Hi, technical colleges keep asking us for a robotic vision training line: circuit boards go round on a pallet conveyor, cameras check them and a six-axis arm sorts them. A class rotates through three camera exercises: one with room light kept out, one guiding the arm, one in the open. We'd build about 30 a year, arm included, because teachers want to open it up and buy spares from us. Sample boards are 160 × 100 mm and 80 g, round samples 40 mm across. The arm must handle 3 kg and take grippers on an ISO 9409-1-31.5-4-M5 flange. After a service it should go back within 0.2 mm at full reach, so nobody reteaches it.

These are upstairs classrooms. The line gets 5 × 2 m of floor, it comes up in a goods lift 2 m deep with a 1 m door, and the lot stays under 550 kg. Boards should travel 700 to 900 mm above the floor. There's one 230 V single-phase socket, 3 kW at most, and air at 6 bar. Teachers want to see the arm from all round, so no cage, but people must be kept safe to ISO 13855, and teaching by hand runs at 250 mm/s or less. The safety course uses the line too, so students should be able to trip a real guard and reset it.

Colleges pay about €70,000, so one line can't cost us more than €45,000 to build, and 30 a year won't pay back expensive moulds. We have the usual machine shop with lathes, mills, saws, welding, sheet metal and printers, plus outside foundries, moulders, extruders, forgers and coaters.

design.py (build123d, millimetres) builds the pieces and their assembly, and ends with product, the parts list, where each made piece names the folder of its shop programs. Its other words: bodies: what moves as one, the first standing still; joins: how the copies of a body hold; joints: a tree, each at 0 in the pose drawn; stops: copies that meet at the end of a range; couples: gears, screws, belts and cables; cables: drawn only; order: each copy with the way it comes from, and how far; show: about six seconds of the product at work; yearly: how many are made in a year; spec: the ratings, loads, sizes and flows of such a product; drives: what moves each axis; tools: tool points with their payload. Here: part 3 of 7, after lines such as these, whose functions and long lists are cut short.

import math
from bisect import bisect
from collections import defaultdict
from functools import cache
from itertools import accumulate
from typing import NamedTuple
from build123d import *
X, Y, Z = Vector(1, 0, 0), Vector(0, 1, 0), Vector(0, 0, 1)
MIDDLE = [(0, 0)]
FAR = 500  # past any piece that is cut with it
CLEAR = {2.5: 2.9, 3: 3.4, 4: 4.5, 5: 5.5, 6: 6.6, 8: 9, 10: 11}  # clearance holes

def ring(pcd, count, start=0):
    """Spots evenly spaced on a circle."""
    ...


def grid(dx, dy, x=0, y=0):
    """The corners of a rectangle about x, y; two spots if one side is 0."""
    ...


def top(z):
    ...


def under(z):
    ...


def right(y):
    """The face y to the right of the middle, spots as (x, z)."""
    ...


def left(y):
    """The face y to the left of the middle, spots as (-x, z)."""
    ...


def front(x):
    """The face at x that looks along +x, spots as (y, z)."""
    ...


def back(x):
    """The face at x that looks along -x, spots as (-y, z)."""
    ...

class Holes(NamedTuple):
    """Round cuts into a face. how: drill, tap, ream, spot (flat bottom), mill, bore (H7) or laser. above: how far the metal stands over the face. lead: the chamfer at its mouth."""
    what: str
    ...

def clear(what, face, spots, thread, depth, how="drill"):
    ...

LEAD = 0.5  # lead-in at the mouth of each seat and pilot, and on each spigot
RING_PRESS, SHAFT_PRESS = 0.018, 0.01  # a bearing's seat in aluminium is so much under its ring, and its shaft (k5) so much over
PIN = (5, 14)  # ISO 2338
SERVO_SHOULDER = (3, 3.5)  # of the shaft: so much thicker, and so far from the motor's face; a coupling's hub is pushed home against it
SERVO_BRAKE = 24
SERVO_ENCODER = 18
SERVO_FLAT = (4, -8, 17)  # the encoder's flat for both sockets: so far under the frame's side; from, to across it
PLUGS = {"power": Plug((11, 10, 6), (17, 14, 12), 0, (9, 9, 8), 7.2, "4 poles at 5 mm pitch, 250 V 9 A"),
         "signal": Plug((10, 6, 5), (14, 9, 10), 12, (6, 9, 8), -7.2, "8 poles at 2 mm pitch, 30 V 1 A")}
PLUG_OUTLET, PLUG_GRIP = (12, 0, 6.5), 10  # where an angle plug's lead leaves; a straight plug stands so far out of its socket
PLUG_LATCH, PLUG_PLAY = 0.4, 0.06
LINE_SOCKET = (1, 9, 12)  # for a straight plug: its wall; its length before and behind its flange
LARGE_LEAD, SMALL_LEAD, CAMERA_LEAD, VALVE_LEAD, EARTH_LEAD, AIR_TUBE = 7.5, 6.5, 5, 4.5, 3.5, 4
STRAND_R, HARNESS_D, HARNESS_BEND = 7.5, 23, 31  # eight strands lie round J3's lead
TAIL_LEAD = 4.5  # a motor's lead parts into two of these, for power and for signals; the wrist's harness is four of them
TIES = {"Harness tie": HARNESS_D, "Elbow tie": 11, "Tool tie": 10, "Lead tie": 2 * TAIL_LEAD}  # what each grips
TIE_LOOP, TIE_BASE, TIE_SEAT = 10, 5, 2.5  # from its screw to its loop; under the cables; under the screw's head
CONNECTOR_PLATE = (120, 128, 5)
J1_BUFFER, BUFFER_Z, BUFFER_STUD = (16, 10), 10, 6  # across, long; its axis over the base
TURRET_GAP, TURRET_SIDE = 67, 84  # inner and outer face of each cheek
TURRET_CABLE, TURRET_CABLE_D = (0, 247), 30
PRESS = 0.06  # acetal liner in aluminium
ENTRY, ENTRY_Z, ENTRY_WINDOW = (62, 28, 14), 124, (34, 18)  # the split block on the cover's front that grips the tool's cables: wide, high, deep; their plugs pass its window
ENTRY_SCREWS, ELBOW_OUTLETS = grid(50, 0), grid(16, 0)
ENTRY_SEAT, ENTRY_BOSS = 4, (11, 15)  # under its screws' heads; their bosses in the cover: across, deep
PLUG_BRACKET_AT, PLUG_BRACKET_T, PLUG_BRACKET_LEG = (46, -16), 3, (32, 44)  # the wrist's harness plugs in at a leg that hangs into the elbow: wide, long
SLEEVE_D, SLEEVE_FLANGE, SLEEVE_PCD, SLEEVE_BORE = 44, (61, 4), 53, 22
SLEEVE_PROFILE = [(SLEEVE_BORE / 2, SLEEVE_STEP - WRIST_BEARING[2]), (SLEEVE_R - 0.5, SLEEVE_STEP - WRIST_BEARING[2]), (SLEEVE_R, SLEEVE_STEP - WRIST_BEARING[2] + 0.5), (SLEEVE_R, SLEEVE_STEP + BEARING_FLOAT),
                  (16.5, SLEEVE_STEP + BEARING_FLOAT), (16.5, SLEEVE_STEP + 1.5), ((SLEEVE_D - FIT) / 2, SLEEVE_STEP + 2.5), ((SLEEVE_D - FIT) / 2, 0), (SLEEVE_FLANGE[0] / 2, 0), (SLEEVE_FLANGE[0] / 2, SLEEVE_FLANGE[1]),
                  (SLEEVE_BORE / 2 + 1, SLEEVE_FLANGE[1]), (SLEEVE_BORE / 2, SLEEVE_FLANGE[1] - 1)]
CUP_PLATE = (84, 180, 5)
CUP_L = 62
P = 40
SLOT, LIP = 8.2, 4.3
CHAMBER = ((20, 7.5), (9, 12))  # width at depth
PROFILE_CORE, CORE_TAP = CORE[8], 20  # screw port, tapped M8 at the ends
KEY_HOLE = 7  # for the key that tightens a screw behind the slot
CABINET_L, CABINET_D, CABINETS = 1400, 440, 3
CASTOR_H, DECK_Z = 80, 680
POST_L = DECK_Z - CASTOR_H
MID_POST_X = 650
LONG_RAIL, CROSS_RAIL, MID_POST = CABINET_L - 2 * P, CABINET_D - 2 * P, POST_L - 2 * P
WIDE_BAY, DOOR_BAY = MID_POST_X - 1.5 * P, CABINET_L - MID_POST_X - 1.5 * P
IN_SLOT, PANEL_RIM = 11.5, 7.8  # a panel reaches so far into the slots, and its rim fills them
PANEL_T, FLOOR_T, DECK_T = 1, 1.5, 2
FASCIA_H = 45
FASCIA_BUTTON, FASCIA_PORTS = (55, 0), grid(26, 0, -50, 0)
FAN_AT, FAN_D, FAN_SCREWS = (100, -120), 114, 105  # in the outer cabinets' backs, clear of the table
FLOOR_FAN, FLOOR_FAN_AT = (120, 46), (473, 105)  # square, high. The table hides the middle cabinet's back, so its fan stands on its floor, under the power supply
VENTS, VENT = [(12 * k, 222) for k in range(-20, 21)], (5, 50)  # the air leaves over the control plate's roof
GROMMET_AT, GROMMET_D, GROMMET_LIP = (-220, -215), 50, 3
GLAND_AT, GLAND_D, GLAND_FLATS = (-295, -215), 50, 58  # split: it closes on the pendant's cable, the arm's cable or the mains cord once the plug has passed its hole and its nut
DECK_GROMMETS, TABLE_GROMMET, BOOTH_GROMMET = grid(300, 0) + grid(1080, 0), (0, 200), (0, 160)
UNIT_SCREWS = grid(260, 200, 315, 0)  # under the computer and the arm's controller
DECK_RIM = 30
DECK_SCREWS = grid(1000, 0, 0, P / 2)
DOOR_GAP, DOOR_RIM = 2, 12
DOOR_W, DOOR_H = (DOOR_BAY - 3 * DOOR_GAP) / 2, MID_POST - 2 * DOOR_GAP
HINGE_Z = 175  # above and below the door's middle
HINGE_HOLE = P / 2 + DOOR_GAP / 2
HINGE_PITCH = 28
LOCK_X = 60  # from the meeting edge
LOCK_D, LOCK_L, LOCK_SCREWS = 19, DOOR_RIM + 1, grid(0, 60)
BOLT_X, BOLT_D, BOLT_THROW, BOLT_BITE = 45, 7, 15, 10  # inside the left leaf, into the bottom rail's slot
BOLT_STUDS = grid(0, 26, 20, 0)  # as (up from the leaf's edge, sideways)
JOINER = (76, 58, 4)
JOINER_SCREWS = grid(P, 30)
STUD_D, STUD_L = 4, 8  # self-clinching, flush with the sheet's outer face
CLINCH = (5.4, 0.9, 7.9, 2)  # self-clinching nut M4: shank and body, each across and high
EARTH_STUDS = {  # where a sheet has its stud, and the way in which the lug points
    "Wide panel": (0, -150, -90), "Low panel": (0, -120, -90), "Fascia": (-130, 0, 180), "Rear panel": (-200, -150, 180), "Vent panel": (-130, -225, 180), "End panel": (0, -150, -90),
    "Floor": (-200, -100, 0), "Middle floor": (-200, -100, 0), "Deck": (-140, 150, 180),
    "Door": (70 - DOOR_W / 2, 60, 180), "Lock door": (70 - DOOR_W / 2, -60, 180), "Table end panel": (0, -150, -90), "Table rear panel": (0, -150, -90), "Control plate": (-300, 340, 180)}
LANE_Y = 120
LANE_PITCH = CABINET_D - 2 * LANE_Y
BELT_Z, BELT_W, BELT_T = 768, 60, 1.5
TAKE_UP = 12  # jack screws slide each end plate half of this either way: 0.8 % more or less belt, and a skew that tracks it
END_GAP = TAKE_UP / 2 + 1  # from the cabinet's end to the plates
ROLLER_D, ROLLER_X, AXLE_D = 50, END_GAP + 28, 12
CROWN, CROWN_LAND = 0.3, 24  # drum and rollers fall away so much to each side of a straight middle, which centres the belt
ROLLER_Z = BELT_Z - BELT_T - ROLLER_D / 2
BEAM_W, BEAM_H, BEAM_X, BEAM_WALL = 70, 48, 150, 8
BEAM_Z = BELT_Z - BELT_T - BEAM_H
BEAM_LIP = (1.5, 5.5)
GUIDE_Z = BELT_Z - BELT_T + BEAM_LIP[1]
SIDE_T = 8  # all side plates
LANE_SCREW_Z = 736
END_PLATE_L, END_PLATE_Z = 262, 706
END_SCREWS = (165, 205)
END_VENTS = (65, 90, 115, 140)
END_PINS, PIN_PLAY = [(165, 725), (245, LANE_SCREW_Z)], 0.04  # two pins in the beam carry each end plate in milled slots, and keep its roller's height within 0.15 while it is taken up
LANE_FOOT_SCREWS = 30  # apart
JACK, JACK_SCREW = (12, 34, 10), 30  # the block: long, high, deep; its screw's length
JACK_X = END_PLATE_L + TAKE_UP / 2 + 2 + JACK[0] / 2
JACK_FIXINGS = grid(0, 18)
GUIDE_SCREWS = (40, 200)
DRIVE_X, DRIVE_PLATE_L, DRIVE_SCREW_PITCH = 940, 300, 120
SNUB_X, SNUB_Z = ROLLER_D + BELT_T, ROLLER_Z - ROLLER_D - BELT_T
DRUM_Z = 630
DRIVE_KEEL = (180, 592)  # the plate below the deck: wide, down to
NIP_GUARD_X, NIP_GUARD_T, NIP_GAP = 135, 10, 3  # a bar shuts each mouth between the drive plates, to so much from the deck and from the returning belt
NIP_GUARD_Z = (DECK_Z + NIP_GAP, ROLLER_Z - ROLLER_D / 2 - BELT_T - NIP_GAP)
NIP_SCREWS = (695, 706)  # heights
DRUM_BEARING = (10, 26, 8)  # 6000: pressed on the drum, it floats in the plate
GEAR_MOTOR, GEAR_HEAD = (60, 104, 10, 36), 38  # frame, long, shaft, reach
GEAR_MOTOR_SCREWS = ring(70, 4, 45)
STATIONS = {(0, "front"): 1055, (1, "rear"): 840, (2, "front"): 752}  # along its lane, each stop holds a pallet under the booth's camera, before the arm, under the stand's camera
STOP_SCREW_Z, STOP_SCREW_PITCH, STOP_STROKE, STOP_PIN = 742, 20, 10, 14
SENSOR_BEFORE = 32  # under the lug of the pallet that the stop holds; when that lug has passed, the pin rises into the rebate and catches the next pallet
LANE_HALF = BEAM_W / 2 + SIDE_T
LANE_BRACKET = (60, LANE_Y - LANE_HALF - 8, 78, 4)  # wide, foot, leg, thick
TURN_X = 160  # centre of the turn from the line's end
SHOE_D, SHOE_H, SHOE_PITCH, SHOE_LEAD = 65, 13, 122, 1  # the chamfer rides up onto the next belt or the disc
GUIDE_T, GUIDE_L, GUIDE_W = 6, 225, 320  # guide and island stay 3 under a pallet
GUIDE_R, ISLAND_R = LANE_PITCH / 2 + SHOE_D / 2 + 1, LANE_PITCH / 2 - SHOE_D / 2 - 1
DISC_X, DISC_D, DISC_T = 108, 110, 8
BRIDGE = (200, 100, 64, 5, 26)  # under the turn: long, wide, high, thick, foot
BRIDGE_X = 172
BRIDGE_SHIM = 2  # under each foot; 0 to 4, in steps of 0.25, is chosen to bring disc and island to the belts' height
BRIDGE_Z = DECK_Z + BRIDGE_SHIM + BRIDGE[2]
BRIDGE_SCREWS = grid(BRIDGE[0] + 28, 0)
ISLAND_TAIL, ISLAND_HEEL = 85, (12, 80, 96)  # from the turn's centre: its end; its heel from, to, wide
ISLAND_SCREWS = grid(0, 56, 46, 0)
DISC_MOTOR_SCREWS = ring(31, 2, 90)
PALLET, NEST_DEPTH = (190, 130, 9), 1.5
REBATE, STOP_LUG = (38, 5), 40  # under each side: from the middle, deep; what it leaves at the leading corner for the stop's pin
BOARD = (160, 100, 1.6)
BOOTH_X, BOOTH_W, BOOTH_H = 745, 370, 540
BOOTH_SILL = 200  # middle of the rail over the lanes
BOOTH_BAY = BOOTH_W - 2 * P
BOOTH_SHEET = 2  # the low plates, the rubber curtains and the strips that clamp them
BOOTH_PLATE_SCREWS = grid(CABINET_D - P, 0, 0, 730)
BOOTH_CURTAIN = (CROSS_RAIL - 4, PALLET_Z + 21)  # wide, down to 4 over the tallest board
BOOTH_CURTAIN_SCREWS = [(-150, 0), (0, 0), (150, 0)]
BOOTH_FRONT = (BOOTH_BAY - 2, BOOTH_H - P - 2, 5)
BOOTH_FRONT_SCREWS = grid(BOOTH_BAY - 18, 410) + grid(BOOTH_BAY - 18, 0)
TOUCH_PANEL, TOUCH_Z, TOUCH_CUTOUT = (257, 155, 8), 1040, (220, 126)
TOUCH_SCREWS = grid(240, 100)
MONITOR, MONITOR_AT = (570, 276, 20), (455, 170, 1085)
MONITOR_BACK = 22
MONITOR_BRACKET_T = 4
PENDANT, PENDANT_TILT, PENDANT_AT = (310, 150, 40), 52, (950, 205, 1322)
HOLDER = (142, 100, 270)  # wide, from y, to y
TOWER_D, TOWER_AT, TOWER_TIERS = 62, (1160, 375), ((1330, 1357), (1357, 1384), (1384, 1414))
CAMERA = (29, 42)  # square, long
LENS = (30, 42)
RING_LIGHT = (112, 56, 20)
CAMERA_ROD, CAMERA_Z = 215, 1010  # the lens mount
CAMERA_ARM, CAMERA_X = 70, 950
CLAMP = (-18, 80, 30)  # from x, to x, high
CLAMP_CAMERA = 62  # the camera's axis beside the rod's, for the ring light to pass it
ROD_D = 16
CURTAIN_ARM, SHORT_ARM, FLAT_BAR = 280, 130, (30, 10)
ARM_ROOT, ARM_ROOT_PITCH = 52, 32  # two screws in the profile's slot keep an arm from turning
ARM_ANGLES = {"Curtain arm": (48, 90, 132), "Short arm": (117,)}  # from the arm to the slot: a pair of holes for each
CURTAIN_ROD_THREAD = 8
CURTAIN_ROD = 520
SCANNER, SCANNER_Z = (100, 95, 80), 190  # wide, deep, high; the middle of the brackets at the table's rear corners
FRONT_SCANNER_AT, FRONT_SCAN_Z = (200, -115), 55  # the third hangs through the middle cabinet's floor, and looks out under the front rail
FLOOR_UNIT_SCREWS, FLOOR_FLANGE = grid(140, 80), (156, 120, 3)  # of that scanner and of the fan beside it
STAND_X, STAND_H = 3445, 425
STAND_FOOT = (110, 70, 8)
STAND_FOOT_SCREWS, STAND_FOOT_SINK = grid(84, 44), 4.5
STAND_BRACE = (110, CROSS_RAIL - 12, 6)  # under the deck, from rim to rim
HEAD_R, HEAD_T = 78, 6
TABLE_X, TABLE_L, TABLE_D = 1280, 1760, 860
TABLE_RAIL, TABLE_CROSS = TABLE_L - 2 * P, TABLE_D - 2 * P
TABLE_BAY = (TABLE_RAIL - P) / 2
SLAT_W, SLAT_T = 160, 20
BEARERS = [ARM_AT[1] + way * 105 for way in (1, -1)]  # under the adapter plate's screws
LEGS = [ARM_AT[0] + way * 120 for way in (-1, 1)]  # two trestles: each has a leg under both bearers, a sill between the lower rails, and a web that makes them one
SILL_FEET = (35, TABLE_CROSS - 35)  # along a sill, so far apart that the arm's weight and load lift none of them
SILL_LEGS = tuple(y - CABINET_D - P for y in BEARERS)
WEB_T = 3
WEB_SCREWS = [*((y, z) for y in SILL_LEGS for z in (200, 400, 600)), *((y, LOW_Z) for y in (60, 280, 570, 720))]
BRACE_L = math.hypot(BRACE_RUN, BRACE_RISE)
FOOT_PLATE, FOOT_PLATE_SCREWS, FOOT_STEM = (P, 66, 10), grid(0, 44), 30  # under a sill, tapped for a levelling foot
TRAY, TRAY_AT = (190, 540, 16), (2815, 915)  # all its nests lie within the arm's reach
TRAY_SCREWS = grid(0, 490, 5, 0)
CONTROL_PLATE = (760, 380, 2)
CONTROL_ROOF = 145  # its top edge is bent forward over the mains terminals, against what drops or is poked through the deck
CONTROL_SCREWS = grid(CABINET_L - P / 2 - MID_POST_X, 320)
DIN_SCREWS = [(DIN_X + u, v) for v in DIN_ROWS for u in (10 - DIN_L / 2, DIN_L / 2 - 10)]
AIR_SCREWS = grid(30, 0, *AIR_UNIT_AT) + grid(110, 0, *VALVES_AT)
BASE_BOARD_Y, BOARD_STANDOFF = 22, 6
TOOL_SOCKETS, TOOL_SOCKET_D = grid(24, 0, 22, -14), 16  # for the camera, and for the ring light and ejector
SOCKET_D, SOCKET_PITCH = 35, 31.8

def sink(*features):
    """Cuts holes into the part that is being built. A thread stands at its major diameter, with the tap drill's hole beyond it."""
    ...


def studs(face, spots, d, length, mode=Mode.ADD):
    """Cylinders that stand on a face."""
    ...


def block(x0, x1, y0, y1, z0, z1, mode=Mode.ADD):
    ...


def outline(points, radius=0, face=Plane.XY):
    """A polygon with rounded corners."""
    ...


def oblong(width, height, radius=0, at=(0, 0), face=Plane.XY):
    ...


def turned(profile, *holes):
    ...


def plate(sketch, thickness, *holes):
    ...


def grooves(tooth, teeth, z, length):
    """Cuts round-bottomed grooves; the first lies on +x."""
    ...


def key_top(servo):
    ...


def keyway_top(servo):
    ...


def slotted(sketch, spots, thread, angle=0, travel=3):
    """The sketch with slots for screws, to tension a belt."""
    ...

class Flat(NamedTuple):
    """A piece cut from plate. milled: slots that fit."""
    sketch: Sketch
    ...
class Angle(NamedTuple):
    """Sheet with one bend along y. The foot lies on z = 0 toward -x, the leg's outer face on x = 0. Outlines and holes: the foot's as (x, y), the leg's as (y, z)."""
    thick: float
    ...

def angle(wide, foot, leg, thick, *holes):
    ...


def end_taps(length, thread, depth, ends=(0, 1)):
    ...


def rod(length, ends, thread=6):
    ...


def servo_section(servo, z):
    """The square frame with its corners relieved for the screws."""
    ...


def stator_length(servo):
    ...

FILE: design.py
def make_servo_rotor(servo):
    length = stator_length(servo)
    with BuildPart() as rotor:
        studs(top(-length - SERVO_BRAKE), MIDDLE, servo.shaft, length + SERVO_BRAKE + servo.reach)
        chamfer(rotor.edges().group_by(Axis.Z)[-1], LEAD)
        studs(top(0.3 - length), MIDDLE, servo.frame * 0.5, length - 11.6)
        studs(under(SERVO_SHOULDER[1]), MIDDLE, servo.shaft + SERVO_SHOULDER[0], length)
        block(0, key_top(servo), -servo.key / 2, servo.key / 2, SERVO_SHOULDER[1] + LEAD, servo.reach - 1)
    return rotor.part


def make_servo_brake(servo):
    with BuildPart() as brake:
        extrude(servo_section(servo, -stator_length(servo)), -SERVO_BRAKE)
        studs(under(0), MIDDLE, servo.shaft + 0.1, FAR, Mode.SUBTRACT)
    return brake.part


def socket_place(servo, plug, to_tail=False):
    """z points out of the encoder's side, x the way that the lead leaves: toward the motor's flange, or its tail."""
    return Plane((servo.frame / 2 - SERVO_FLAT[0], 0, SERVO_ENCODER / 2 - servo.length), -Z if to_tail else Z, X).location * Pos(0, -plug.across)


def keyed_nose(size, play=0):
    """A connector's inner shell: one corner is cut off, and the other half's latch takes the ridge at each side."""
    long, wide, high = size[0] + play, size[1] + play, size[2]
    ridge = high - 1.5 - play
    with BuildPart() as nose:
        extrude(outline([(-long / 2, -wide / 2), (long / 2, -wide / 2), (long / 2, wide / 2), (1.2 - long / 2, wide / 2), (-long / 2, wide / 2 - 1.2)]), high, dir=Z)
        extrude(outline([(-wide / 2 - PLUG_LATCH, ridge), (wide / 2 + PLUG_LATCH, ridge), (wide / 2, high), (-wide / 2, high)], face=front(0)), 1.5 + play, both=True)
    return nose.part


def make_servo_encoder(servo, to_tail=False):
    flat = servo.frame / 2 - SERVO_FLAT[0]
    with BuildPart() as cap:
        studs(top(-servo.length), MIDDLE, servo.frame - 6, SERVO_ENCODER)
        fillet(cap.edges().group_by(Axis.Z)[0], 3)
        block(0, flat, *(-y if to_tail else y for y in SERVO_FLAT[1:]), -servo.length, SERVO_ENCODER - servo.length)
        block(flat, FAR, -FAR, FAR, -FAR, FAR, Mode.SUBTRACT)
        studs(under(SERVO_ENCODER - servo.length), MIDDLE, servo.shaft + 4, 3, Mode.SUBTRACT)
        add([socket_place(servo, plug, to_tail) * keyed_nose(plug.shell) for plug in PLUGS.values()])
    return cap.part


def make_motor_plug(kind):
    plug, neck = PLUGS[kind], TAIL_LEAD / 2 + 1
    with BuildPart() as housing:
        extrude(oblong(*plug.housing[:2], 2), plug.housing[2])
        block(0, PLUG_OUTLET[0], -neck, neck, PLUG_OUTLET[2] - TAIL_LEAD / 2, PLUG_OUTLET[2] + neck)
        add(keyed_nose(plug.shell, PLUG_PLAY), mode=Mode.SUBTRACT)
    return housing.part


def make_line_plug(kind):
    """No thicker than its shell, it passes the J4 liner beside the leads that are there already."""
    size = PLUGS[kind].in_line
    with BuildPart() as plug:
        add(keyed_nose(size))
        extrude(oblong(*size[:2], 1), -PLUG_GRIP)
    return plug.part


def line_socket_size(plug, play=0):
    return tuple(side + 2 * LINE_SOCKET[0] + play for side in plug.in_line[:2])


def make_line_socket(kind):
    """Its mouth lies on z = 0. It snaps into the bracket's window, between two barbs and its flange."""
    (high, wide), (_, flange, behind) = line_socket_size(PLUGS[kind]), LINE_SOCKET
    barb = flange - PLUG_BRACKET_T - 0.1
    with BuildPart() as socket:
        extrude(oblong(high, wide), flange + behind)
        extrude(oblong(high + 2, wide + 2, face=top(flange)), 1.5)
        extrude(outline([(-wide / 2, barb - 3), (wide / 2, barb - 3), (wide / 2 + 0.6, barb), (-wide / 2 - 0.6, barb)], face=front(0)), 2, both=True)
        add(keyed_nose(PLUGS[kind].in_line, PLUG_PLAY), mode=Mode.SUBTRACT)
    return socket.part


def make_tie(name):
    """A saddle with its tie drawn tight; the cables run along x."""
    r = TIES[name] / 2
    with BuildPart() as tie:
        block(-6, TIE_LOOP + 4, -6, 6, 0, TIE_BASE)
        studs(front(TIE_LOOP - 2.5), [(0, TIE_BASE + r)], 2 * r + 2.4, 5)
        studs(front(-6), [(0, TIE_BASE + r - 0.1)], 2 * r, 30, Mode.SUBTRACT)
        sink(clear("screw", top(TIE_BASE), MIDDLE, 4, TIE_BASE), Holes("head", "spot", top(TIE_BASE), MIDDLE, 8.2, TIE_BASE - TIE_SEAT))
    return tie.part


def make_harness_bush():
    """Pushed into the cheek, it closes on the harness."""
    r, bore, long = (TURRET_CABLE_D + PRESS) / 2, HARNESS_D / 2, TURRET_SIDE - TURRET_GAP - 1
    return turned([(bore, -long), (r - 1, -long), (r, 1 - long), (r, 0), (r + 3, 0), (r + 3, 2), (bore + 3, 2), (bore + 1, -2), (bore, -6)])


def make_cable_entry():
    wide, high, deep = ENTRY
    with BuildPart() as frame:
        extrude(oblong(wide, high, 4), deep)
        sink(*(Holes("seal", "drill", top(deep), [spot], d, deep) for spot, d in zip(ELBOW_OUTLETS, (CAMERA_LEAD, VALVE_LEAD))),
             Holes("screws", "drill", top(deep), ENTRY_SCREWS, 5.2, deep), Holes("heads", "spot", top(deep), ENTRY_SCREWS, 10, deep - ENTRY_SEAT))
    return frame.part

def make_tool_socket():
    """With its cable's plug screwed on."""
    r = TOOL_SOCKET_D / 2
    return turned([(0, -12), (r, -12), (r, 0), (10, 0), (10, 4), (6, 4), (6, 8), (7.5, 8), (7.5, 36), (4.5, 46), (0, 46)])


def pulley_set_screw(tooth, servo):
    """Height and thread of the set screw that bears on the key."""
    return tooth.plane - tooth.width / 2 - (7.5 if servo.shaft > 10 else 5.5), 4 if servo.shaft > 10 else 3


def make_motor_pulley(tooth, servo):
    """In the motor's coordinates."""
    rim, face = tooth.motor_teeth * tooth.pitch / (2 * math.pi) - tooth.land, tooth.width + 2
    z, thread = pulley_set_screw(tooth, servo)
    with BuildPart() as pulley:
        studs(top(tooth.plane - face / 2), MIDDLE, 2 * rim, face)
        grooves(tooth, tooth.motor_teeth, tooth.plane - face / 2, face)
        for low in (tooth.plane - face / 2 - 1, tooth.plane + face / 2):
            studs(top(low), MIDDLE, 2 * rim + 6, 1)
        studs(top(z - thread), MIDDLE, 2 * servo.shaft + 2, tooth.plane - face / 2 - z + thread - 1)
        studs(top(0), MIDDLE, servo.shaft, FAR, Mode.SUBTRACT)
        block(0, keyway_top(servo), -servo.key / 2, servo.key / 2, 0, FAR, Mode.SUBTRACT)
        studs(front(0), [(0, z)], thread, FAR, Mode.SUBTRACT)
    return pulley.part


def on_belt(stage, s, h):
    """The point s along the belt, clockwise from the top of the reducer's pulley, and h outside the pitch line. The motor lies at +x."""
    (r1, r2), c = stage.radii, stage.centres
    a = math.asin((r1 - r2) / c)
    run = c * math.cos(a)
    if s < run:
        return (r1 + h) * math.sin(a) + s * math.cos(a), (r1 + h) * math.cos(a) - s * math.sin(a)
    if (s := s - run) < r2 * (math.pi - 2 * a):
        t = math.pi / 2 - a - s / r2
        return c + (r2 + h) * math.cos(t), (r2 + h) * math.sin(t)
    if (s := s - r2 * (math.pi - 2 * a)) < run:
        return c + (r2 + h) * math.sin(a) - s * math.cos(a), -(r2 + h) * math.cos(a) - s * math.sin(a)
    t = a - math.pi / 2 - (s - run) / r1
    return (r1 + h) * math.cos(t), (r1 + h) * math.sin(t)


def belt_phases(stage):
    """The angles at which the reducer's and the motor's pulley each have a groove."""
    teeth = [on_belt(stage, (k + 0.5) * stage.tooth.pitch, 0) for k in range(stage.belt)]
    (x1, y1), (x2, y2) = min(teeth), max(teeth)
    return math.degrees(math.atan2(y1, x1)), math.degrees(math.atan2(y2, x2 - stage.centres))


def make_timing_belt(stage):
    tooth, (r1, r2), c = stage.tooth, stage.radii, stage.centres
    flank = [(-0.45 * tooth.groove, 0), (-0.2 * tooth.groove, 0.85 * tooth.deep), (0.2 * tooth.groove, 0.85 * tooth.deep), (0.45 * tooth.groove, 0)]
    inside = [on_belt(stage, (k + 0.5) * tooth.pitch + u, 0.03 - tooth.land - h) for k in range(stage.belt) for u, h in flank]
    a = math.asin((r1 - r2) / c)
    r1, r2 = r1 + tooth.back, r2 + tooth.back
    p, q = (r1 * math.sin(a), r1 * math.cos(a)), (c + r2 * math.sin(a), r2 * math.cos(a))
    with BuildPart() as belt:
        with BuildLine() as outer:
            Line(p, q)
            ThreePointArc(q, (c + r2, 0), (q[0], -q[1]))
            Line((q[0], -q[1]), (p[0], -p[1]))
            ThreePointArc((p[0], -p[1]), (-r1, 0), p)
        extrude(Face(outer.wire(), [Wire.make_polygon([(x, y, 0) for x, y in inside])]), tooth.width / 2, both=True)
    return belt.part


def make_bearing_ring(size, outer):
    bore, outside, wide = size
    third = (outside - bore) / 3
    with BuildPart() as race:
        studs(top(0), MIDDLE, outside if outer else bore + third, wide)
        studs(top(0), MIDDLE, bore + third + 0.2 if outer else bore, wide, Mode.SUBTRACT)
    return race.part


def make_arm_socket():
    """A bayonet panel socket, shell size 22 of MIL-DTL-26482, with its plug and cable clamp."""
    with BuildPart() as socket:
        extrude(oblong(40, 40, 4), 3)
        studs(top(-14), MIDDLE, SOCKET_D, 14)
        revolve(outline([(0, 3), (SOCKET_D / 2, 3), (SOCKET_D / 2, 14), (19.5, 14), (19.5, 34), (17, 34), (17, 48), (11, 66), (0, 66)], face=Plane.XZ), Axis.Z)
        sink(clear("screws", top(3), grid(SOCKET_PITCH, SOCKET_PITCH), 3, 3))
    return socket.part


def make_cable_bush():
    r, long = SLEEVE_BORE / 2, SLEEVE_FLANGE[1] - SLEEVE_PROFILE[0][1]
    return turned([(r - 1.5, -long - 2), (r - 0.4, -long - 2), (r + 0.4, -long - 0.1), (r, -long - 0.1), (r, 0), (r + 2, 0), (r + 2, 1.5), (r - 0.5, 1.5), (r - 1.5, 0.5)])


def make_air_fitting(tube):
    with BuildPart() as fitting:
        revolve(outline([(tube / 2, -12), (5, -12), (5, 0), (7.5, 0), (7.5, 6), (6, 6), (6, 20), (tube / 2, 20)], face=Plane.XZ), Axis.Z)
    return fitting.part


def make_thin_nut():
    """ISO4035 M10."""
    with BuildPart() as nut:
        revolve(outline([(5, 0), (8, 0), (9.3, 1), (9.3, 4), (8, 5), (5, 5)], face=Plane.XZ), Axis.Z)
        with BuildSketch():
            RegularPolygon(8, 6, major_radius=False)
        extrude(amount=5, mode=Mode.INTERSECT)
    return nut.part


def make_stop_buffer():
    with BuildPart() as buffer:
        studs(top(0), MIDDLE, *J1_BUFFER)
        studs(under(0), MIDDLE, 6, BUFFER_STUD)
    return buffer.part


def make_standoff():
    with BuildPart() as standoff:
        with BuildSketch():
            RegularPolygon(2.75, 6, major_radius=False)
        extrude(amount=BOARD_STANDOFF)
        studs(under(0), MIDDLE, 3, CONNECTOR_PLATE[2])
        studs(top(1), MIDDLE, 3, BOARD_STANDOFF, Mode.SUBTRACT)
    return standoff.part


def make_cup_stem():
    """A spring stem for a cup, with its tube fitting; z = 0 bears on the plate."""
    with BuildPart() as stem:
        revolve(outline([(1.5, -22), (3.3, -22), (3.3, -CUP_PLATE[2] - 2), (4, -CUP_PLATE[2] - 2), (4, 0), (7, 0), (7, 5), (5, 5), (5, 30), (6.5, 30), (6.5, CUP_L - 18), (2.5, CUP_L - 18), (2.5, CUP_L - 24), (1.5, CUP_L - 24)], face=Plane.XZ), Axis.Z)
    return stem.part


def make_suction_cup():
    with BuildPart() as cup:
        revolve(outline([(1.5, -4.5), (2.5, -4.5), (2.5, 0), (6, 0), (6, 5), (10, 9), (6, 13), (10, 18), (8.5, 18), (4.5, 13), (8, 9), (1.5, 4)], face=Plane.XZ), Axis.Z)
    return cup.part


CAMERA_TAPS = Holes("mount", "tap", right(CAMERA[0] / 2), grid(20, 0, 0, -12), 3, 5, through=True)
EJECTOR_TAPS = Holes("mount", "tap", top(0), grid(20, 0), 3, 6, through=True)
EJECTOR_PORTS = grid(16, 0, 0, -40)  # air and cable


def make_camera():
    """The C-mount lies on z = 0 and looks up; it is held by its -y side."""
    with BuildPart() as camera:
        extrude(oblong(CAMERA[0], CAMERA[0], 2), -CAMERA[1])
        studs(under(-CAMERA[1]), [(0, 4)], 14, 8)
        studs(under(0), MIDDLE, 25.4, 5, Mode.SUBTRACT)
        sink(CAMERA_TAPS)
    return camera.part


def make_lens():
    d, length = LENS
    with BuildPart() as lens:
        revolve(outline([(0, -4), (12.7, -4), (12.7, 0), (d / 2 - 1, 0), (d / 2 - 1, 8), (d / 2, 8), (d / 2, 20), (d / 2 - 1, 20), (d / 2 - 1, 24), (d / 2, 24), (d / 2, length), (13.5, length), (13.5, length - 5), (0, length - 5)], face=Plane.XZ), Axis.Z)
    return lens.part


def make_ring_light():
    """It screws into the lens's filter thread."""
    outside, inside, high = RING_LIGHT
    with BuildPart() as light:
        revolve(outline([(11.5, -4), (13.5, -4), (13.5, 0), (outside / 2, 0), (outside / 2, high), (outside / 2 - 4, high), (inside / 2, 8), (11.5, 3)], face=Plane.XZ), Axis.Z)
    return light.part


def make_ejector():
    with BuildPart() as ejector:
        extrude(oblong(34, 72, 3, (0, -14)), -20)
        extrude(oblong(1.5, FAR, face=top(-20)), 1, mode=Mode.SUBTRACT)  # the seam between valve and nozzle
        studs(top(-28), EJECTOR_PORTS, 10, 8)
        sink(EJECTOR_TAPS)
    return ejector.part


# ================================================================ profiles

def slot_sketch():
    """One T-slot, opening toward +y at y = 0."""
    (wide, shoulder), (floor, deep) = CHAMBER
    half = [(SLOT / 2, 0), (SLOT / 2, -LIP), (wide / 2, -LIP), (wide / 2, -shoulder), (floor / 2, -deep)]
    return outline(half + [(-x, y) for x, y in half[::-1]])


@cache
def profile_section():
    with BuildSketch() as cut:
        Rectangle(P, P)
        chamfer(cut.vertices(), 1)
        with PolarLocations(P / 2, 4):
            add(slot_sketch(), rotation=-90, mode=Mode.SUBTRACT)
        with Locations(*grid(30, 30)):
            Rectangle(5, 5, mode=Mode.SUBTRACT)
        Circle(PROFILE_CORE / 2, mode=Mode.SUBTRACT)
    return cut.sketch


class Profile(NamedTuple):
    """A length of 40 x 40 along z: which ends are tapped, where key holes pass along x and along y, and where the feet's stems pass along y."""
    length: float
    tapped: tuple = (0, 1)
    along_x: tuple = ()
    along_y: tuple = ()
    feet: tuple = ()

    def holes(self):
        keys = [Holes("key holes", "drill", face, [(0, z) for z in heights], KEY_HOLE, P, through=True) for face, heights in ((front(P / 2), self.along_x), (right(P / 2), self.along_y)) if heights]
        feet = [clear("feet", right(P / 2), [(0, z) for z in self.feet], 8, P)] if self.feet else []
        return keys + feet + end_taps(self.length, 8, CORE_TAP, self.tapped)

    def solid(self):
        return plate(profile_section(), self.length, *self.holes())


BOOTH_POSTS = (BOOTH_X + P / 2, BOOTH_X + BOOTH_W - P / 2)
PROFILES = {
    "Corner post": Profile(POST_L, (0,), (P / 2, POST_L - P / 2), (P / 2, POST_L - P / 2)),
    "Middle post": Profile(MID_POST),
    "Long rail": Profile(LONG_RAIL, along_x=(MID_POST_X - P,)),
    "Booth rail": Profile(LONG_RAIL, along_x=(MID_POST_X - P, *(x - P for x in BOOTH_POSTS))),
    "Cross rail": Profile(CROSS_RAIL),
    "Booth post": Profile(BOOTH_H, (0,), (BOOTH_H - P / 2,), (BOOTH_SILL, BOOTH_H - P / 2)),
    "Booth beam": Profile(BOOTH_BAY),
    "Table rail": Profile(TABLE_RAIL, along_x=(TABLE_RAIL / 2,)),
    "Table cross rail": Profile(TABLE_CROSS, along_x=tuple(y - CABINET_D - P for y in BEARERS)),
    "Table bearer": Profile(TABLE_RAIL, along_x=tuple(x - TABLE_X - P for x in LEGS)),
    "Table leg": Profile(MID_POST),
    "Table sill": Profile(TABLE_CROSS, (), along_y=SILL_LEGS, feet=SILL_FEET),
    "Stand column": Profile(STAND_H, (0,))}


def make_profile(name):
    return PROFILES[name].solid()


@cache
def slat_section():
    with BuildSketch() as cut:
        Rectangle(SLAT_W, SLAT_T, align=(Align.CENTER, Align.MAX))
        chamfer(cut.vertices(), 1)
        with GridLocations(P, 0, SLAT_W // P, 1):
            add(slot_sketch(), mode=Mode.SUBTRACT)
        with Locations(*grid(2 * P, 0, 0, -SLAT_T / 2)):
            Rectangle(12, 12, mode=Mode.SUBTRACT)
    return cut.sketch


SLAT_SCREWS = (P / 2, *(CABINET_D + TABLE_D - y for y in BEARERS), TABLE_D - P / 2)  # from the rear: into both rails and both bearers
SLAT_SINK = 13.5  # for ISO 10642 M6


def make_table_slat():
    with BuildPart() as slat:
        extrude(slat_section(), TABLE_D, dir=Z)
        with Locations(*[left(0).location * Pos(0, z) for z in SLAT_SCREWS]):
            CounterSinkHole(CLEAR[6] / 2, SLAT_SINK / 2, SLAT_T, 90)
    return slat.part


@cache
def beam_section():
    """The conveyor's bed with a guide lip at each edge; y = 0 is its underside."""
    half, (lip_w, lip_h) = BEAM_W / 2, BEAM_LIP
    side = [(half, 0), (half, 30), (half - 3, 30), (half - 3, 38), (half, 38), (half, BEAM_H + lip_h), (half - lip_w, BEAM_H + lip_h), (half - lip_w, BEAM_H)]
    with BuildSketch() as cut:
        add(outline(side + [(-x, y) for x, y in side[::-1]]))
        with Locations((0, BEAM_H / 2)):
            Rectangle(BEAM_W - 2 * BEAM_WALL, BEAM_H - BEAM_WALL, mode=Mode.SUBTRACT)
    return cut.sketch


BEAM_L = CABINET_L - 2 * BEAM_X
BEAM_SCREWS = (*END_SCREWS, DRIVE_X - DRIVE_SCREW_PITCH / 2, DRIVE_X + DRIVE_SCREW_PITCH / 2, *(CABINET_L - x for x in END_SCREWS))
BEAM_HOLES = [Holes("side plate screws", "tap", face, [(way * (LANE_SCREW_Z - BEAM_Z), x - BEAM_X) for x in BEAM_SCREWS], 6, BEAM_WALL, through=True) for face, way in ((front(BEAM_W / 2), 1), (back(-BEAM_W / 2), -1))]
BEAM_HOLES += [Holes("jack block screws", "tap", face, [(way * (LANE_SCREW_Z + v - BEAM_Z), x - BEAM_X) for x in (JACK_X, CABINET_L - JACK_X) for u, v in JACK_FIXINGS], 4, BEAM_WALL, through=True)
               for face, way in ((front(BEAM_W / 2), 1), (back(-BEAM_W / 2), -1))]
BEAM_PINS = [(u, z) for x, z in END_PINS for u in (x, CABINET_L - x)]
BEAM_HOLES += [Holes("end plate pins", "ream", face, [(way * (z - BEAM_Z), x - BEAM_X) for x, z in BEAM_PINS], PIN[0], BEAM_WALL, through=True) for face, way in ((front(BEAM_W / 2), 1), (back(-BEAM_W / 2), -1))]


def on_drive_plate(x):
    return abs(x - DRIVE_X) < DRIVE_PLATE_L / 2


STATION_SCREWS = [u for x in STATIONS.values() for middle in (x, x - SENSOR_BEFORE) for u, v in grid(STOP_SCREW_PITCH, 0, middle, 0)]
BEAM_HOLES.append(Holes("stop and sensor screws", "tap", front(BEAM_W / 2), [(STOP_SCREW_Z - BEAM_Z, x - BEAM_X) for x in STATION_SCREWS if not on_drive_plate(x)], 4, BEAM_WALL, through=True))


def make_conveyor_beam():
    return plate(beam_section(), BEAM_L, *BEAM_HOLES)


# ================================================================ folded sheet

class Pan(NamedTuple):
    """A sheet on z = 0 with rims folded up at both long sides, and at the ends too unless open. notch: cut from each corner."""
    wide: float
    high: float
    thick: float
    rim: float
    holes: tuple = ()  # (spots, diameter) or (spots, (wide, high))
    notch: float = 0
    rim_holes: tuple = ()  # (x, z) in the long rims, for M6
    open: bool = False

    @property
    def corner(self):
        return 0 if self.open else max(self.notch, 3 * self.thick)

    def solid(self):
        t = self.thick
        with BuildPart() as pan:
            for face, across, along in ((front(0), self.high, self.wide), (right(0), self.wide, self.high))[:1 if self.open else 2]:
                with BuildSketch(face):
                    with Locations((0, self.rim)):
                        RectangleRounded(across, 2 * self.rim, 2 * t)
                        RectangleRounded(across - 2 * t, 2 * self.rim - 2 * t, t, mode=Mode.SUBTRACT)
                        Rectangle(across, self.rim, align=(Align.CENTER, Align.MIN), mode=Mode.SUBTRACT)
                extrude(amount=along / 2 - self.corner, both=True)
            for spots, size in self.holes:
                with Locations(*spots):
                    Box(*size, 2 * t, mode=Mode.SUBTRACT) if isinstance(size, tuple) else Cylinder(size / 2, 2 * t, mode=Mode.SUBTRACT)
            if self.rim_holes:
                sink(clear("rim screws", right(self.high / 2), self.rim_holes, 6, self.high))
        return pan.part


def in_slots(wide, high, holes=(), thick=PANEL_T, notch=0):
    return Pan(wide + 2 * IN_SLOT, high + 2 * IN_SLOT, thick, PANEL_RIM, holes, notch)


def lane_cutouts():
    """Room in the deck for both lanes' drives, about the cabinet's middle, seen from below."""
    x, y = DRIVE_X - CABINET_L / 2, LANE_Y - CABINET_D / 2
    return [([(x, -y), (-x, y)], (DRIVE_KEEL[0] + 6, 2 * LANE_HALF + 14)), ([(x, -y - 100), (-x, y + 100)], (GEAR_MOTOR[0] + 8, 104))]


DECK_BRIDGE_SCREWS = [(way * (BRIDGE_X + u - CABINET_L / 2), 0) for way in (1, -1) for u, v in BRIDGE_SCREWS]
STAND_IN_CABINET = STAND_X - 2.5 * CABINET_L
DOOR_RIVETS = [(-DOOR_W / 2 - DOOR_GAP / 2 + HINGE_HOLE, z + dz) for z in (-HINGE_Z, HINGE_Z) for dz in (-HINGE_PITCH / 2, HINGE_PITCH / 2)]
LOCK_AT = (DOOR_W / 2 - LOCK_X, 0)
DOOR_BOLT_STUDS = [(DOOR_W / 2 - BOLT_X + v, DOOR_H / 2 - u) for u, v in BOLT_STUDS]
REAR_ENTRIES = [([GROMMET_AT], GROMMET_D), ([GLAND_AT], GLAND_D + 0.2)]
FLOOR_NUTS = [(x + u, y + v) for x, y in (FRONT_SCANNER_AT, FLOOR_FAN_AT) for u, v in FLOOR_UNIT_SCREWS]
PANS = {
    "Wide panel": in_slots(WIDE_BAY, MID_POST),
    "Low panel": Pan(WIDE_BAY + 2 * IN_SLOT, MID_POST - FASCIA_H + IN_SLOT, PANEL_T, PANEL_RIM),
    "Fascia": Pan(WIDE_BAY + 2 * IN_SLOT, FASCIA_H + IN_SLOT, PANEL_T, PANEL_RIM, [([FASCIA_BUTTON, *FASCIA_PORTS], 16.2)]),
    "Rear panel": in_slots(DOOR_BAY, MID_POST, [([FAN_AT], FAN_D), (grid(FAN_SCREWS, FAN_SCREWS, *FAN_AT), CLEAR[4]), *REAR_ENTRIES]),
    "Vent panel": in_slots(DOOR_BAY, MID_POST, [(VENTS, VENT), *REAR_ENTRIES]),
    "End panel": in_slots(CROSS_RAIL, MID_POST),
    "Floor": in_slots(LONG_RAIL, CROSS_RAIL, [(UNIT_SCREWS, CLEAR[5])], FLOOR_T, IN_SLOT + 1),
    "Middle floor": in_slots(LONG_RAIL, CROSS_RAIL, [([FLOOR_FAN_AT], FAN_D - 6), ([FRONT_SCANNER_AT], (SCANNER[0] + 4, SCANNER[1] + 4)), (FLOOR_NUTS, CLINCH[0])], FLOOR_T, IN_SLOT + 1),
    "Deck": Pan(LONG_RAIL - 2, CROSS_RAIL, DECK_T, DECK_RIM, [*lane_cutouts(), (DECK_BRIDGE_SCREWS, CLEAR[5]), (DECK_GROMMETS, GROMMET_D), ([(STAND_IN_CABINET + u, v) for u, v in STAND_FOOT_SCREWS], CLEAR[5])], rim_holes=DECK_SCREWS, open=True),
    "Door": Pan(DOOR_W, DOOR_H, PANEL_T, DOOR_RIM, [(DOOR_RIVETS, 5.1), (DOOR_BOLT_STUDS, STUD_D)]),
    "Lock door": Pan(DOOR_W, DOOR_H, PANEL_T, DOOR_RIM, [(DOOR_RIVETS, 5.1), ([LOCK_AT], LOCK_D + 0.4), ([(LOCK_AT[0], v) for u, v in LOCK_SCREWS], CLEAR[4])]),
    "Table end panel": in_slots(TABLE_CROSS, MID_POST),
    "Table rear panel": in_slots(TABLE_BAY, MID_POST, [([TABLE_GROMMET], GROMMET_D)]),
    "Booth side": in_slots(CROSS_RAIL, BOOTH_H - BOOTH_SILL - 1.5 * P),
    "Booth back": in_slots(BOOTH_BAY, BOOTH_H - P, [([BOOTH_GROMMET], GROMMET_D)]),
    "Booth roof": in_slots(BOOTH_BAY, CROSS_RAIL, [(grid(90, 0, PENDANT_AT[0] - BOOTH_X - BOOTH_W / 2, sum(HOLDER[1:]) / 2 - CABINET_D / 2), CLEAR[5])], FLOOR_T, IN_SLOT + 1),
    "Tray": Pan(*TRAY[:2], DECK_T, TRAY[2], [(TRAY_SCREWS, CLEAR[6])])}
PANS.update({name: pan._replace(holes=[*pan.holes, ([EARTH_STUDS[name][:2]], STUD_D)]) for name, pan in PANS.items() if name in EARTH_STUDS})


def make_pan(name):
    return PANS[name].solid()


def make_turn_bridge():
    """A hat section that carries the turning disc's motor and the island."""
    long, wide, high, t, foot = BRIDGE
    with BuildPart() as bridge:
        with BuildSketch(right(0)):
            with BuildLine():
                a, b = long / 2 - t / 2, high - t / 2
                FilletPolyline((-long / 2 - foot, t / 2), (-a, t / 2), (-a, b), (a, b), (a, t / 2), (long / 2 + foot, t / 2), radius=1.5 * t)
            trace(line_width=t)
        extrude(amount=wide / 2, both=True)
        sink(*BRIDGE_HOLES)
    return bridge.part


BRIDGE_HOLES = [Holes("deck screws", "tap", top(BRIDGE[3]), BRIDGE_SCREWS, 5, BRIDGE[3], through=True),
                Holes("motor shaft", "laser", top(BRIDGE[2]), [(DISC_X - BRIDGE_X, 0)], 13, BRIDGE[3]),
                clear("motor screws", top(BRIDGE[2]), [(u + DISC_X - BRIDGE_X, v) for u, v in DISC_MOTOR_SCREWS], 3, BRIDGE[3]),
                Holes("island screws", "tap", top(BRIDGE[2]), [(u + TURN_X - BRIDGE_X, v) for u, v in ISLAND_SCREWS], 5, BRIDGE[3], through=True)]
LANE_ANGLE = angle(*LANE_BRACKET, [(grid(0, LANE_FOOT_SCREWS, P / 2 - LANE_Y + LANE_HALF, 0), CLEAR[6])], [(grid(END_SCREWS[1] - END_SCREWS[0], 0, 0, LANE_SCREW_Z - DECK_Z), CLEAR[6])])
MONITOR_FACE = MONITOR_AT[1] + MONITOR[2] + MONITOR_BACK
MONITOR_MID = DECK_Z + (BOOTH_SILL + BOOTH_H - P / 2) / 2
MONITOR_SPAN = BOOTH_H - P / 2 - BOOTH_SILL
MONITOR_REACH, MONITOR_RISE = BOOTH_X - MONITOR_AT[0], MONITOR_AT[2] - MONITOR_MID
MONITOR_ANGLE = Angle(MONITOR_BRACKET_T, [(-45, -MONITOR_SPAN / 2 - 15), (0, -MONITOR_SPAN / 2 - 15), (0, MONITOR_SPAN / 2 + 15), (-45, MONITOR_SPAN / 2 + 15)],
                      [(-MONITOR_SPAN / 2 - 15, 0), (MONITOR_SPAN / 2 + 15, 0), (MONITOR_SPAN / 2 + 15, 25), (MONITOR_RISE + 65, 120), (MONITOR_RISE + 65, MONITOR_REACH + 65), (MONITOR_RISE - 65, MONITOR_REACH + 65), (MONITOR_RISE - 65, 40), (-MONITOR_SPAN / 2 - 15, 25)],
                      [(grid(0, MONITOR_SPAN, -28, 0), CLEAR[6])], [(grid(100, 100, MONITOR_RISE, MONITOR_REACH), CLEAR[4])])  # VESA 100
TOWER_SCREWS = grid(24, 0, 0, P / 2)
TOWER_ANGLE = angle(60, 75, 40, 5, [([(BOOTH_X + BOOTH_W - TOWER_AT[0], 0)], CLEAR[10])], [], [clear("screws", front(0), TOWER_SCREWS, 6, 5)])


def make_lane_bracket():
    return LANE_ANGLE.solid()


def make_monitor_bracket():
    return MONITOR_ANGLE.solid()


def make_tower_bracket():
    return TOWER_ANGLE.solid()


# ================================================================ pieces cut from plate

def end_plate(top_z=GUIDE_Z):
    """As (x from the cabinet's end, height). The full one guides the pallets; the low one lets them cross in a turn."""
    face = top(SIDE_T)
    shape = oblong(END_PLATE_L - END_GAP, top_z - END_PLATE_Z, 3, ((END_PLATE_L + END_GAP) / 2, (top_z + END_PLATE_Z) / 2))
    holes = [Holes("axle", "ream", face, [(ROLLER_X, ROLLER_Z)], AXLE_D, SIDE_T, through=True, lead=LEAD), Holes("vents", "laser", face, [(x, LANE_SCREW_Z) for x in END_VENTS], 8, SIDE_T)]
    if top_z == GUIDE_Z:
        holes.append(Holes("guide screws", "tap", left(top_z), [(-x, SIDE_T / 2) for x in GUIDE_SCREWS], 4, 8))
    with BuildSketch() as pin_slots:
        with Locations(*END_PINS):
            SlotCenterToCenter(TAKE_UP, PIN[0] + PIN_PLAY)
    return Flat(slotted(shape, [(x, LANE_SCREW_Z) for x in END_SCREWS], 6, travel=TAKE_UP), SIDE_T, holes, pin_slots.sketch)


def turn_plate():
    return end_plate(BELT_Z - 1)


def drive_plate():
    face, half, (keel, low) = top(SIDE_T), DRIVE_PLATE_L / 2, DRIVE_KEEL
    side = [(keel / 2 - 45, low), (keel / 2, low + 45), (keel / 2, DECK_Z + 8), (half, DECK_Z + 8), (half, BELT_Z - 4)]
    return Flat(outline(side + [(-x, z) for x, z in side[::-1]], 4), SIDE_T, [
        clear("beam screws", face, grid(DRIVE_SCREW_PITCH, 0, 0, LANE_SCREW_Z), 6, SIDE_T),
        clear("nip guard screws", face, [spot for z in NIP_SCREWS for spot in grid(2 * NIP_GUARD_X, 0, 0, z)], 4, SIDE_T),
        Holes("snub axles", "ream", face, grid(2 * SNUB_X, 0, 0, SNUB_Z), AXLE_D, SIDE_T, through=True, lead=LEAD),
        Holes("bearing or motor pilot", "bore", face, [(0, DRUM_Z)], DRUM_BEARING[1], SIDE_T, through=True, lead=LEAD),
        Holes("motor screws", "tap", face, [(u, v + DRUM_Z) for u, v in GEAR_MOTOR_SCREWS], 4, SIDE_T, through=True),
        Holes("stop and sensor screws", "tap", face, [(x - DRIVE_X, STOP_SCREW_Z) for x in STATION_SCREWS if on_drive_plate(x)], 4, SIDE_T, through=True)])


def nip_guard():
    """As (across the lane, height); its +x end is screwed to the inner drive plate."""
    low, high = NIP_GUARD_Z
    return Flat(oblong(BEAM_W - 1, high - low, 1, (0.5, (low + high) / 2)), NIP_GUARD_T, [Holes("screws", "tap", front(BEAM_W / 2), [(z, NIP_GUARD_T / 2) for z in NIP_SCREWS], 4, 10)])


GUIDE_SPOTS = [(x, way * (LANE_PITCH / 2 + LANE_HALF - SIDE_T / 2)) for x in GUIDE_SCREWS for way in (-1, 1)]


GUIDE_SINK = (8.5, 2.5)  # wide, deep


def guide_slots(wide):
    """They let the guide stay true to the island while the end plates under it are taken up."""
    with BuildSketch(top(GUIDE_T)) as slots:
        with Locations(*GUIDE_SPOTS):
            SlotCenterToCenter(TAKE_UP, wide)
    return slots.sketch


def turn_guide():
    with BuildSketch() as blank:
        add(oblong(GUIDE_L, GUIDE_W, 4, (GUIDE_L / 2, 0)))
        with Locations((TURN_X + GUIDE_R, 0)):
            SlotCenterToCenter(2 * GUIDE_R, 2 * GUIDE_R, mode=Mode.SUBTRACT)
    return Flat(blank.sketch, GUIDE_T, [])


def make_turn_guide():
    with BuildPart() as guide:
        add(turn_guide().solid())
        extrude(guide_slots(GUIDE_SINK[0]), GUIDE_SINK[1], dir=-Z, mode=Mode.SUBTRACT)
        extrude(guide_slots(CLEAR[4]), GUIDE_T, dir=-Z, mode=Mode.SUBTRACT)
    return guide.part


def jack_block():
    """z = 0 lies on the beam; its screw pushes on the end plate's edge."""
    long, high, deep = JACK
    return Flat(oblong(long, high, 1), deep, [clear("screws", top(deep), JACK_FIXINGS, 4, deep), Holes("jack screw", "tap", front(long / 2), [(0, SIDE_T / 2)], 4, long, through=True)])


def bridge_shim():
    """Slotted, so that it is changed with its screw only slackened."""
    with BuildSketch() as blank:
        add(oblong(18, BRIDGE[1], 2))
        with Locations((0, BRIDGE[1] / 2)):
            SlotCenterToCenter(BRIDGE[1], CLEAR[5], rotation=90, mode=Mode.SUBTRACT)
    return Flat(blank.sketch, BRIDGE_SHIM, [])


def joining_plate():
    return Flat(oblong(*JOINER[:2], 3), JOINER[2], [clear("screws", top(JOINER[2]), JOINER_SCREWS, 6, JOINER[2], "laser")])


def rooted_arm(name, length):
    wide, thick = FLAT_BAR
    with BuildSketch() as blank:
        add(oblong(length + wide / 2, wide, 6, (length / 2 + wide / 4, 0)))
        Circle(ARM_ROOT / 2)
    return Flat(blank.sketch, thick, [clear("root screws", top(thick), [spot for turn in ARM_ANGLES[name] for spot in ring(ARM_ROOT_PITCH, 2, turn)], 6, thick),
                                      clear("rod screw", top(thick), [(length, 0)], CURTAIN_ROD_THREAD, thick)])


def curtain_arm():
    return rooted_arm("Curtain arm", CURTAIN_ARM)


def short_arm():
    return rooted_arm("Short arm", SHORT_ARM)


def camera_arm():
    wide, thick = FLAT_BAR
    return Flat(oblong(CAMERA_ARM + wide, wide, 6, (CAMERA_ARM / 2, 0)), thick, [clear("screws", top(thick), [(0, 0), (CAMERA_ARM, 0)], 6, thick)])

def booth_front():
    wide, high, thick = BOOTH_FRONT
    z = TOUCH_Z - DECK_Z - (BOOTH_H - P) / 2
    with BuildSketch() as blank:
        Rectangle(wide, high)
        add(oblong(*TOUCH_CUTOUT, 3, (0, z)), mode=Mode.SUBTRACT)
    return Flat(blank.sketch, thick, [clear("screws", top(thick), BOOTH_FRONT_SCREWS, 5, thick, "laser"), clear("touch panel screws", top(thick), [(u, v + z) for u, v in TOUCH_SCREWS], 4, thick, "laser")])


def booth_plate():
    """It shuts a side of the booth below the pallets, but for the lanes with their jacks. As (along the side, height)."""
    low, high = DECK_Z + 1, GUIDE_Z + GUIDE_T
    with BuildSketch() as blank:
        add(oblong(CABINET_D - 2, high - low, 0, (0, (low + high) / 2)))
        with Locations(*grid(LANE_PITCH, 0, 0, NIP_GUARD_Z[1])):
            Rectangle(BEAM_W + 2 * JACK[2] + 4, FAR, align=(Align.CENTER, Align.MIN), mode=Mode.SUBTRACT)
    return Flat(blank.sketch, BOOTH_SHEET, [clear("screws", top(BOOTH_SHEET), BOOTH_PLATE_SCREWS, 6, BOOTH_SHEET, "laser")])


def booth_curtain():
    """Slit below its rail, it gives way to a hand. As (along the rail, up from the rail's middle)."""
    wide, low, high = BOOTH_CURTAIN[0], BOOTH_CURTAIN[1] - DECK_Z - BOOTH_SILL, 10
    with BuildSketch() as blank:
        add(oblong(wide, high - low, 0, (0, (low + high) / 2)))
        with Locations(*[(30 * k, -P / 2 - 2) for k in range(-5, 6)]):
            Rectangle(1, FAR, align=(Align.CENTER, Align.MAX), mode=Mode.SUBTRACT)
    return Flat(blank.sketch, BOOTH_SHEET, [clear("screws", top(BOOTH_SHEET), BOOTH_CURTAIN_SCREWS, 6, BOOTH_SHEET, "laser")])


def booth_strip():
    return Flat(oblong(BOOTH_CURTAIN[0], 20, 3), BOOTH_SHEET, [clear("screws", top(BOOTH_SHEET), BOOTH_CURTAIN_SCREWS, 6, BOOTH_SHEET, "laser")])


def trestle_web():
    """As (along the sill, height)."""
    sill, head = CASTOR_H + P, DECK_Z - P - 5
    shape = outline([(5, CASTOR_H + 2), (TABLE_CROSS - 5, CASTOR_H + 2), (TABLE_CROSS - 5, sill), (max(SILL_LEGS) + P / 2, head), (min(SILL_LEGS) - P / 2, head), (5, sill)], 4)
    return Flat(shape, WEB_T, [clear("screws", top(WEB_T), WEB_SCREWS, 6, WEB_T, "laser")])


def foot_plate():
    wide, long, thick = FOOT_PLATE
    return Flat(oblong(wide, long, 4), thick, [clear("screws", top(thick), FOOT_PLATE_SCREWS, 6, thick), Holes("foot", "tap", top(thick), MIDDLE, 8, thick, through=True)])


def table_brace():
    wide, thick = FLAT_BAR
    return Flat(oblong(BRACE_L + wide, wide, 12, (BRACE_L / 2, 0)), thick, [clear("screws", top(thick), [(0, 0), (BRACE_L, 0)], 6, thick)])


def stand_foot():
    long, wide, thick = STAND_FOOT
    return Flat(oblong(long, wide, 5), thick, [Holes("deck screws", "tap", top(thick), STAND_FOOT_SCREWS, 5, thick, through=True), clear("column screw", top(thick), MIDDLE, 8, thick), Holes("counterbore", "spot", under(0), MIDDLE, 15, STAND_FOOT_SINK)])


def stand_brace():
    long, wide, thick = STAND_BRACE
    return Flat(oblong(long, wide, 5), thick, [clear("screws", top(thick), STAND_FOOT_SCREWS, 5, thick, "laser")])


HEAD_SCREWS = grid(0, 36, 0, -30)
HEAD_CAMERA = (LANE_PITCH / 2, -50)


def stand_head():
    """A half-round plate on the column's right side, as (toward the front, up from the column's top)."""
    with BuildSketch() as blank:
        with Locations((HEAD_R - 36, 0)):
            Circle(HEAD_R)
            Rectangle(2 * HEAD_R, HEAD_R, align=(Align.CENTER, Align.MAX), mode=Mode.SUBTRACT)
            Rectangle(2 * HEAD_R, 64, align=(Align.CENTER, Align.MAX))
    return Flat(blank.sketch, HEAD_T, [clear("column screws", top(HEAD_T), HEAD_SCREWS, 6, HEAD_T, "laser"), clear("camera screws", top(HEAD_T), grid(20, 0, *HEAD_CAMERA), 3, HEAD_T)])


def tray_insert():
    wide, long = TRAY[0] - 10, TRAY[1] - 10
    nests = [((i - 1) * 52, (j - 4) * 52) for i in range(3) for j in range(9)]
    return Flat(oblong(wide, long, 4), 8, [Holes("nests", "laser", top(8), nests, 42, 8), clear("screws", top(8), TRAY_SCREWS, 6, 8)])


def under_roof(spots):
    """From the control plate's middle, as (right, up), to its bend."""
    return [(v - CONTROL_PLATE[1] / 2, -u) for u, v in spots]


CONTROL_ANGLE = angle(*CONTROL_PLATE[:2], CONTROL_ROOF, CONTROL_PLATE[2], [
    (under_roof(CONTROL_SCREWS), CLEAR[6]), (under_roof(DIN_SCREWS + AIR_SCREWS), CLINCH[0]), ([EARTH_STUDS["Control plate"][:2]], STUD_D)], [])


def make_control_plate():
    return CONTROL_ANGLE.solid()


FLATS = {"End plate": end_plate, "Turn plate": turn_plate, "Drive plate": drive_plate, "Jack block": jack_block, "Joining plate": joining_plate, "Curtain arm": curtain_arm, "Short arm": short_arm,
         "Camera arm": camera_arm, "Booth front": booth_front, "Booth plate": booth_plate, "Booth curtain": booth_curtain, "Booth strip": booth_strip, "Stand foot": stand_foot, "Stand brace": stand_brace, "Stand head": stand_head, "Tray insert": tray_insert,
         "Nip guard": nip_guard, "Bridge shim": bridge_shim, "Trestle web": trestle_web, "Table brace": table_brace, "Foot plate": foot_plate}


def make_flat(name):
    return FLATS[name]().solid()


# ================================================================ turned, milled and printed pieces of the line

DRUM_HALF = BEAM_W / 2 - 1
DRUM_BORE, DRUM_JOURNAL = GEAR_MOTOR[3] - SIDE_T + 1, (DRUM_BEARING[0] + SHAFT_PRESS) / 2
HALF_CROWN = [(ROLLER_D / 2, CROWN_LAND / 2), (ROLLER_D / 2 - CROWN, DRUM_HALF - 0.5), (ROLLER_D / 2 - CROWN - 0.5, DRUM_HALF)]
CROWNED = [(r, -z) for r, z in HALF_CROWN[::-1]] + HALF_CROWN
DRUM_PROFILE = [(GEAR_MOTOR[2] / 2, -DRUM_HALF), *CROWNED, (7, DRUM_HALF), (7, BEAM_W / 2),
                (DRUM_JOURNAL, BEAM_W / 2), (DRUM_JOURNAL, LANE_HALF - 0.5), (DRUM_JOURNAL - 0.5, LANE_HALF), (0, LANE_HALF), (0, DRUM_BORE - DRUM_HALF + 1), (GEAR_MOTOR[2] / 2 - 0.1, DRUM_BORE - DRUM_HALF + 1),
                (GEAR_MOTOR[2] / 2 - 0.1, DRUM_BORE - DRUM_HALF), (GEAR_MOTOR[2] / 2, DRUM_BORE - DRUM_HALF)]
DRUM_SCREW_Z = -18
DRUM_HOLES = [Holes("room for the key", "drill", front(ROLLER_D / 2), [(0, DRUM_SCREW_Z)], 6.6, 8), Holes("set screw", "tap", front(ROLLER_D / 2), [(0, DRUM_SCREW_Z)], 6, ROLLER_D / 2 - 3, through=True)]
DISC_HUB = BELT_Z - BRIDGE_Z - 3
DISC_PROFILE = [(3, -DISC_HUB), (11, -DISC_HUB), (11, -DISC_T), (DISC_D / 2, -DISC_T), (DISC_D / 2, -1.5), (DISC_D / 2 - 3, 0), (3, 0)]
DISC_HOLES = [Holes("set screw", "tap", front(11), [(0, 5 - DISC_HUB)], 4, 9, through=True)]
ISLAND_H = GUIDE_Z + GUIDE_T - BRIDGE_Z
ISLAND_T, ISLAND_SINK = GUIDE_T - 1, 7
ISLAND_HOLES = [clear("screws", top(ISLAND_H), ISLAND_SCREWS, 5, ISLAND_H), Holes("counterbores", "spot", top(ISLAND_H), ISLAND_SCREWS, 10, ISLAND_SINK)]
CLAMP_HALF = LANE_Y - P / 2 - CAMERA_ARM - CAMERA[0] / 2  # from the rod to the camera's side
CLAMP_HOLES = [Holes("rod", "ream", top(CLAMP[2]), MIDDLE, ROD_D, CLAMP[2], through=True),
               Holes("set screw", "tap", back(CLAMP[0]), [(0, CLAMP[2] / 2)], 6, -CLAMP[0] - 5, through=True),
               clear("camera screws", right(CLAMP_HALF), grid(20, 0, CLAMP_CAMERA, CLAMP[2] / 2), 3, 2 * CLAMP_HALF)]


def make_drive_drum():
    return turned(DRUM_PROFILE, *DRUM_HOLES)


def make_turning_disc():
    return turned(DISC_PROFILE, *DISC_HOLES)


def island_outline():
    with BuildSketch() as shape:
        Circle(ISLAND_R)
        Rectangle(ISLAND_TAIL, 2 * ISLAND_R, align=(Align.MIN, Align.CENTER))
    return shape.sketch


def heel_outline():
    x0, x1, wide = ISLAND_HEEL
    return oblong(x1 - x0, wide, 8, ((x0 + x1) / 2, 0))


def make_turn_island():
    with BuildPart() as island:
        extrude(heel_outline(), ISLAND_H - ISLAND_T)
        extrude(top(ISLAND_H) * island_outline(), -ISLAND_T)
        sink(*ISLAND_HOLES)
    return island.part


def pallet_outline():
    return oblong(*PALLET[:2], 8)


def nest_outline():
    return oblong(BOARD[0] + 1, BOARD[1] + 1, 4.5, face=top(PALLET[2]))


def rebates():
    """Each is open to its side and to the trailing end; the pallet runs either way round."""
    long, wide = PALLET[0] - STOP_LUG + 14, PALLET[1] / 2 - REBATE[0] + 10
    with BuildSketch() as cuts:
        with PolarLocations(0, 2):
            with Locations((PALLET[0] / 2 - STOP_LUG - long / 2, REBATE[0] + wide / 2)):
                RectangleRounded(long, wide, 7)
    return cuts.sketch


def make_pallet():
    with BuildPart() as pallet:
        extrude(pallet_outline(), PALLET[2])
        studs(under(0), grid(SHOE_PITCH, 0), SHOE_D, SHOE_H)
        chamfer(pallet.edges().group_by(Axis.Z)[0], SHOE_LEAD)
        extrude(nest_outline(), -NEST_DEPTH, mode=Mode.SUBTRACT)
        extrude(rebates(), REBATE[1], dir=Z, mode=Mode.SUBTRACT)
    return pallet.part


def make_camera_clamp():
    with BuildPart() as clamp:
        block(*CLAMP[:2], -CLAMP_HALF, CLAMP_HALF, 0, CLAMP[2])
        sink(*CLAMP_HOLES)
    return clamp.part


def make_curtain_rod():
    return rod(CURTAIN_ROD, (0,), CURTAIN_ROD_THREAD)


def make_camera_rod():
    return rod(CAMERA_ROD, (0,))
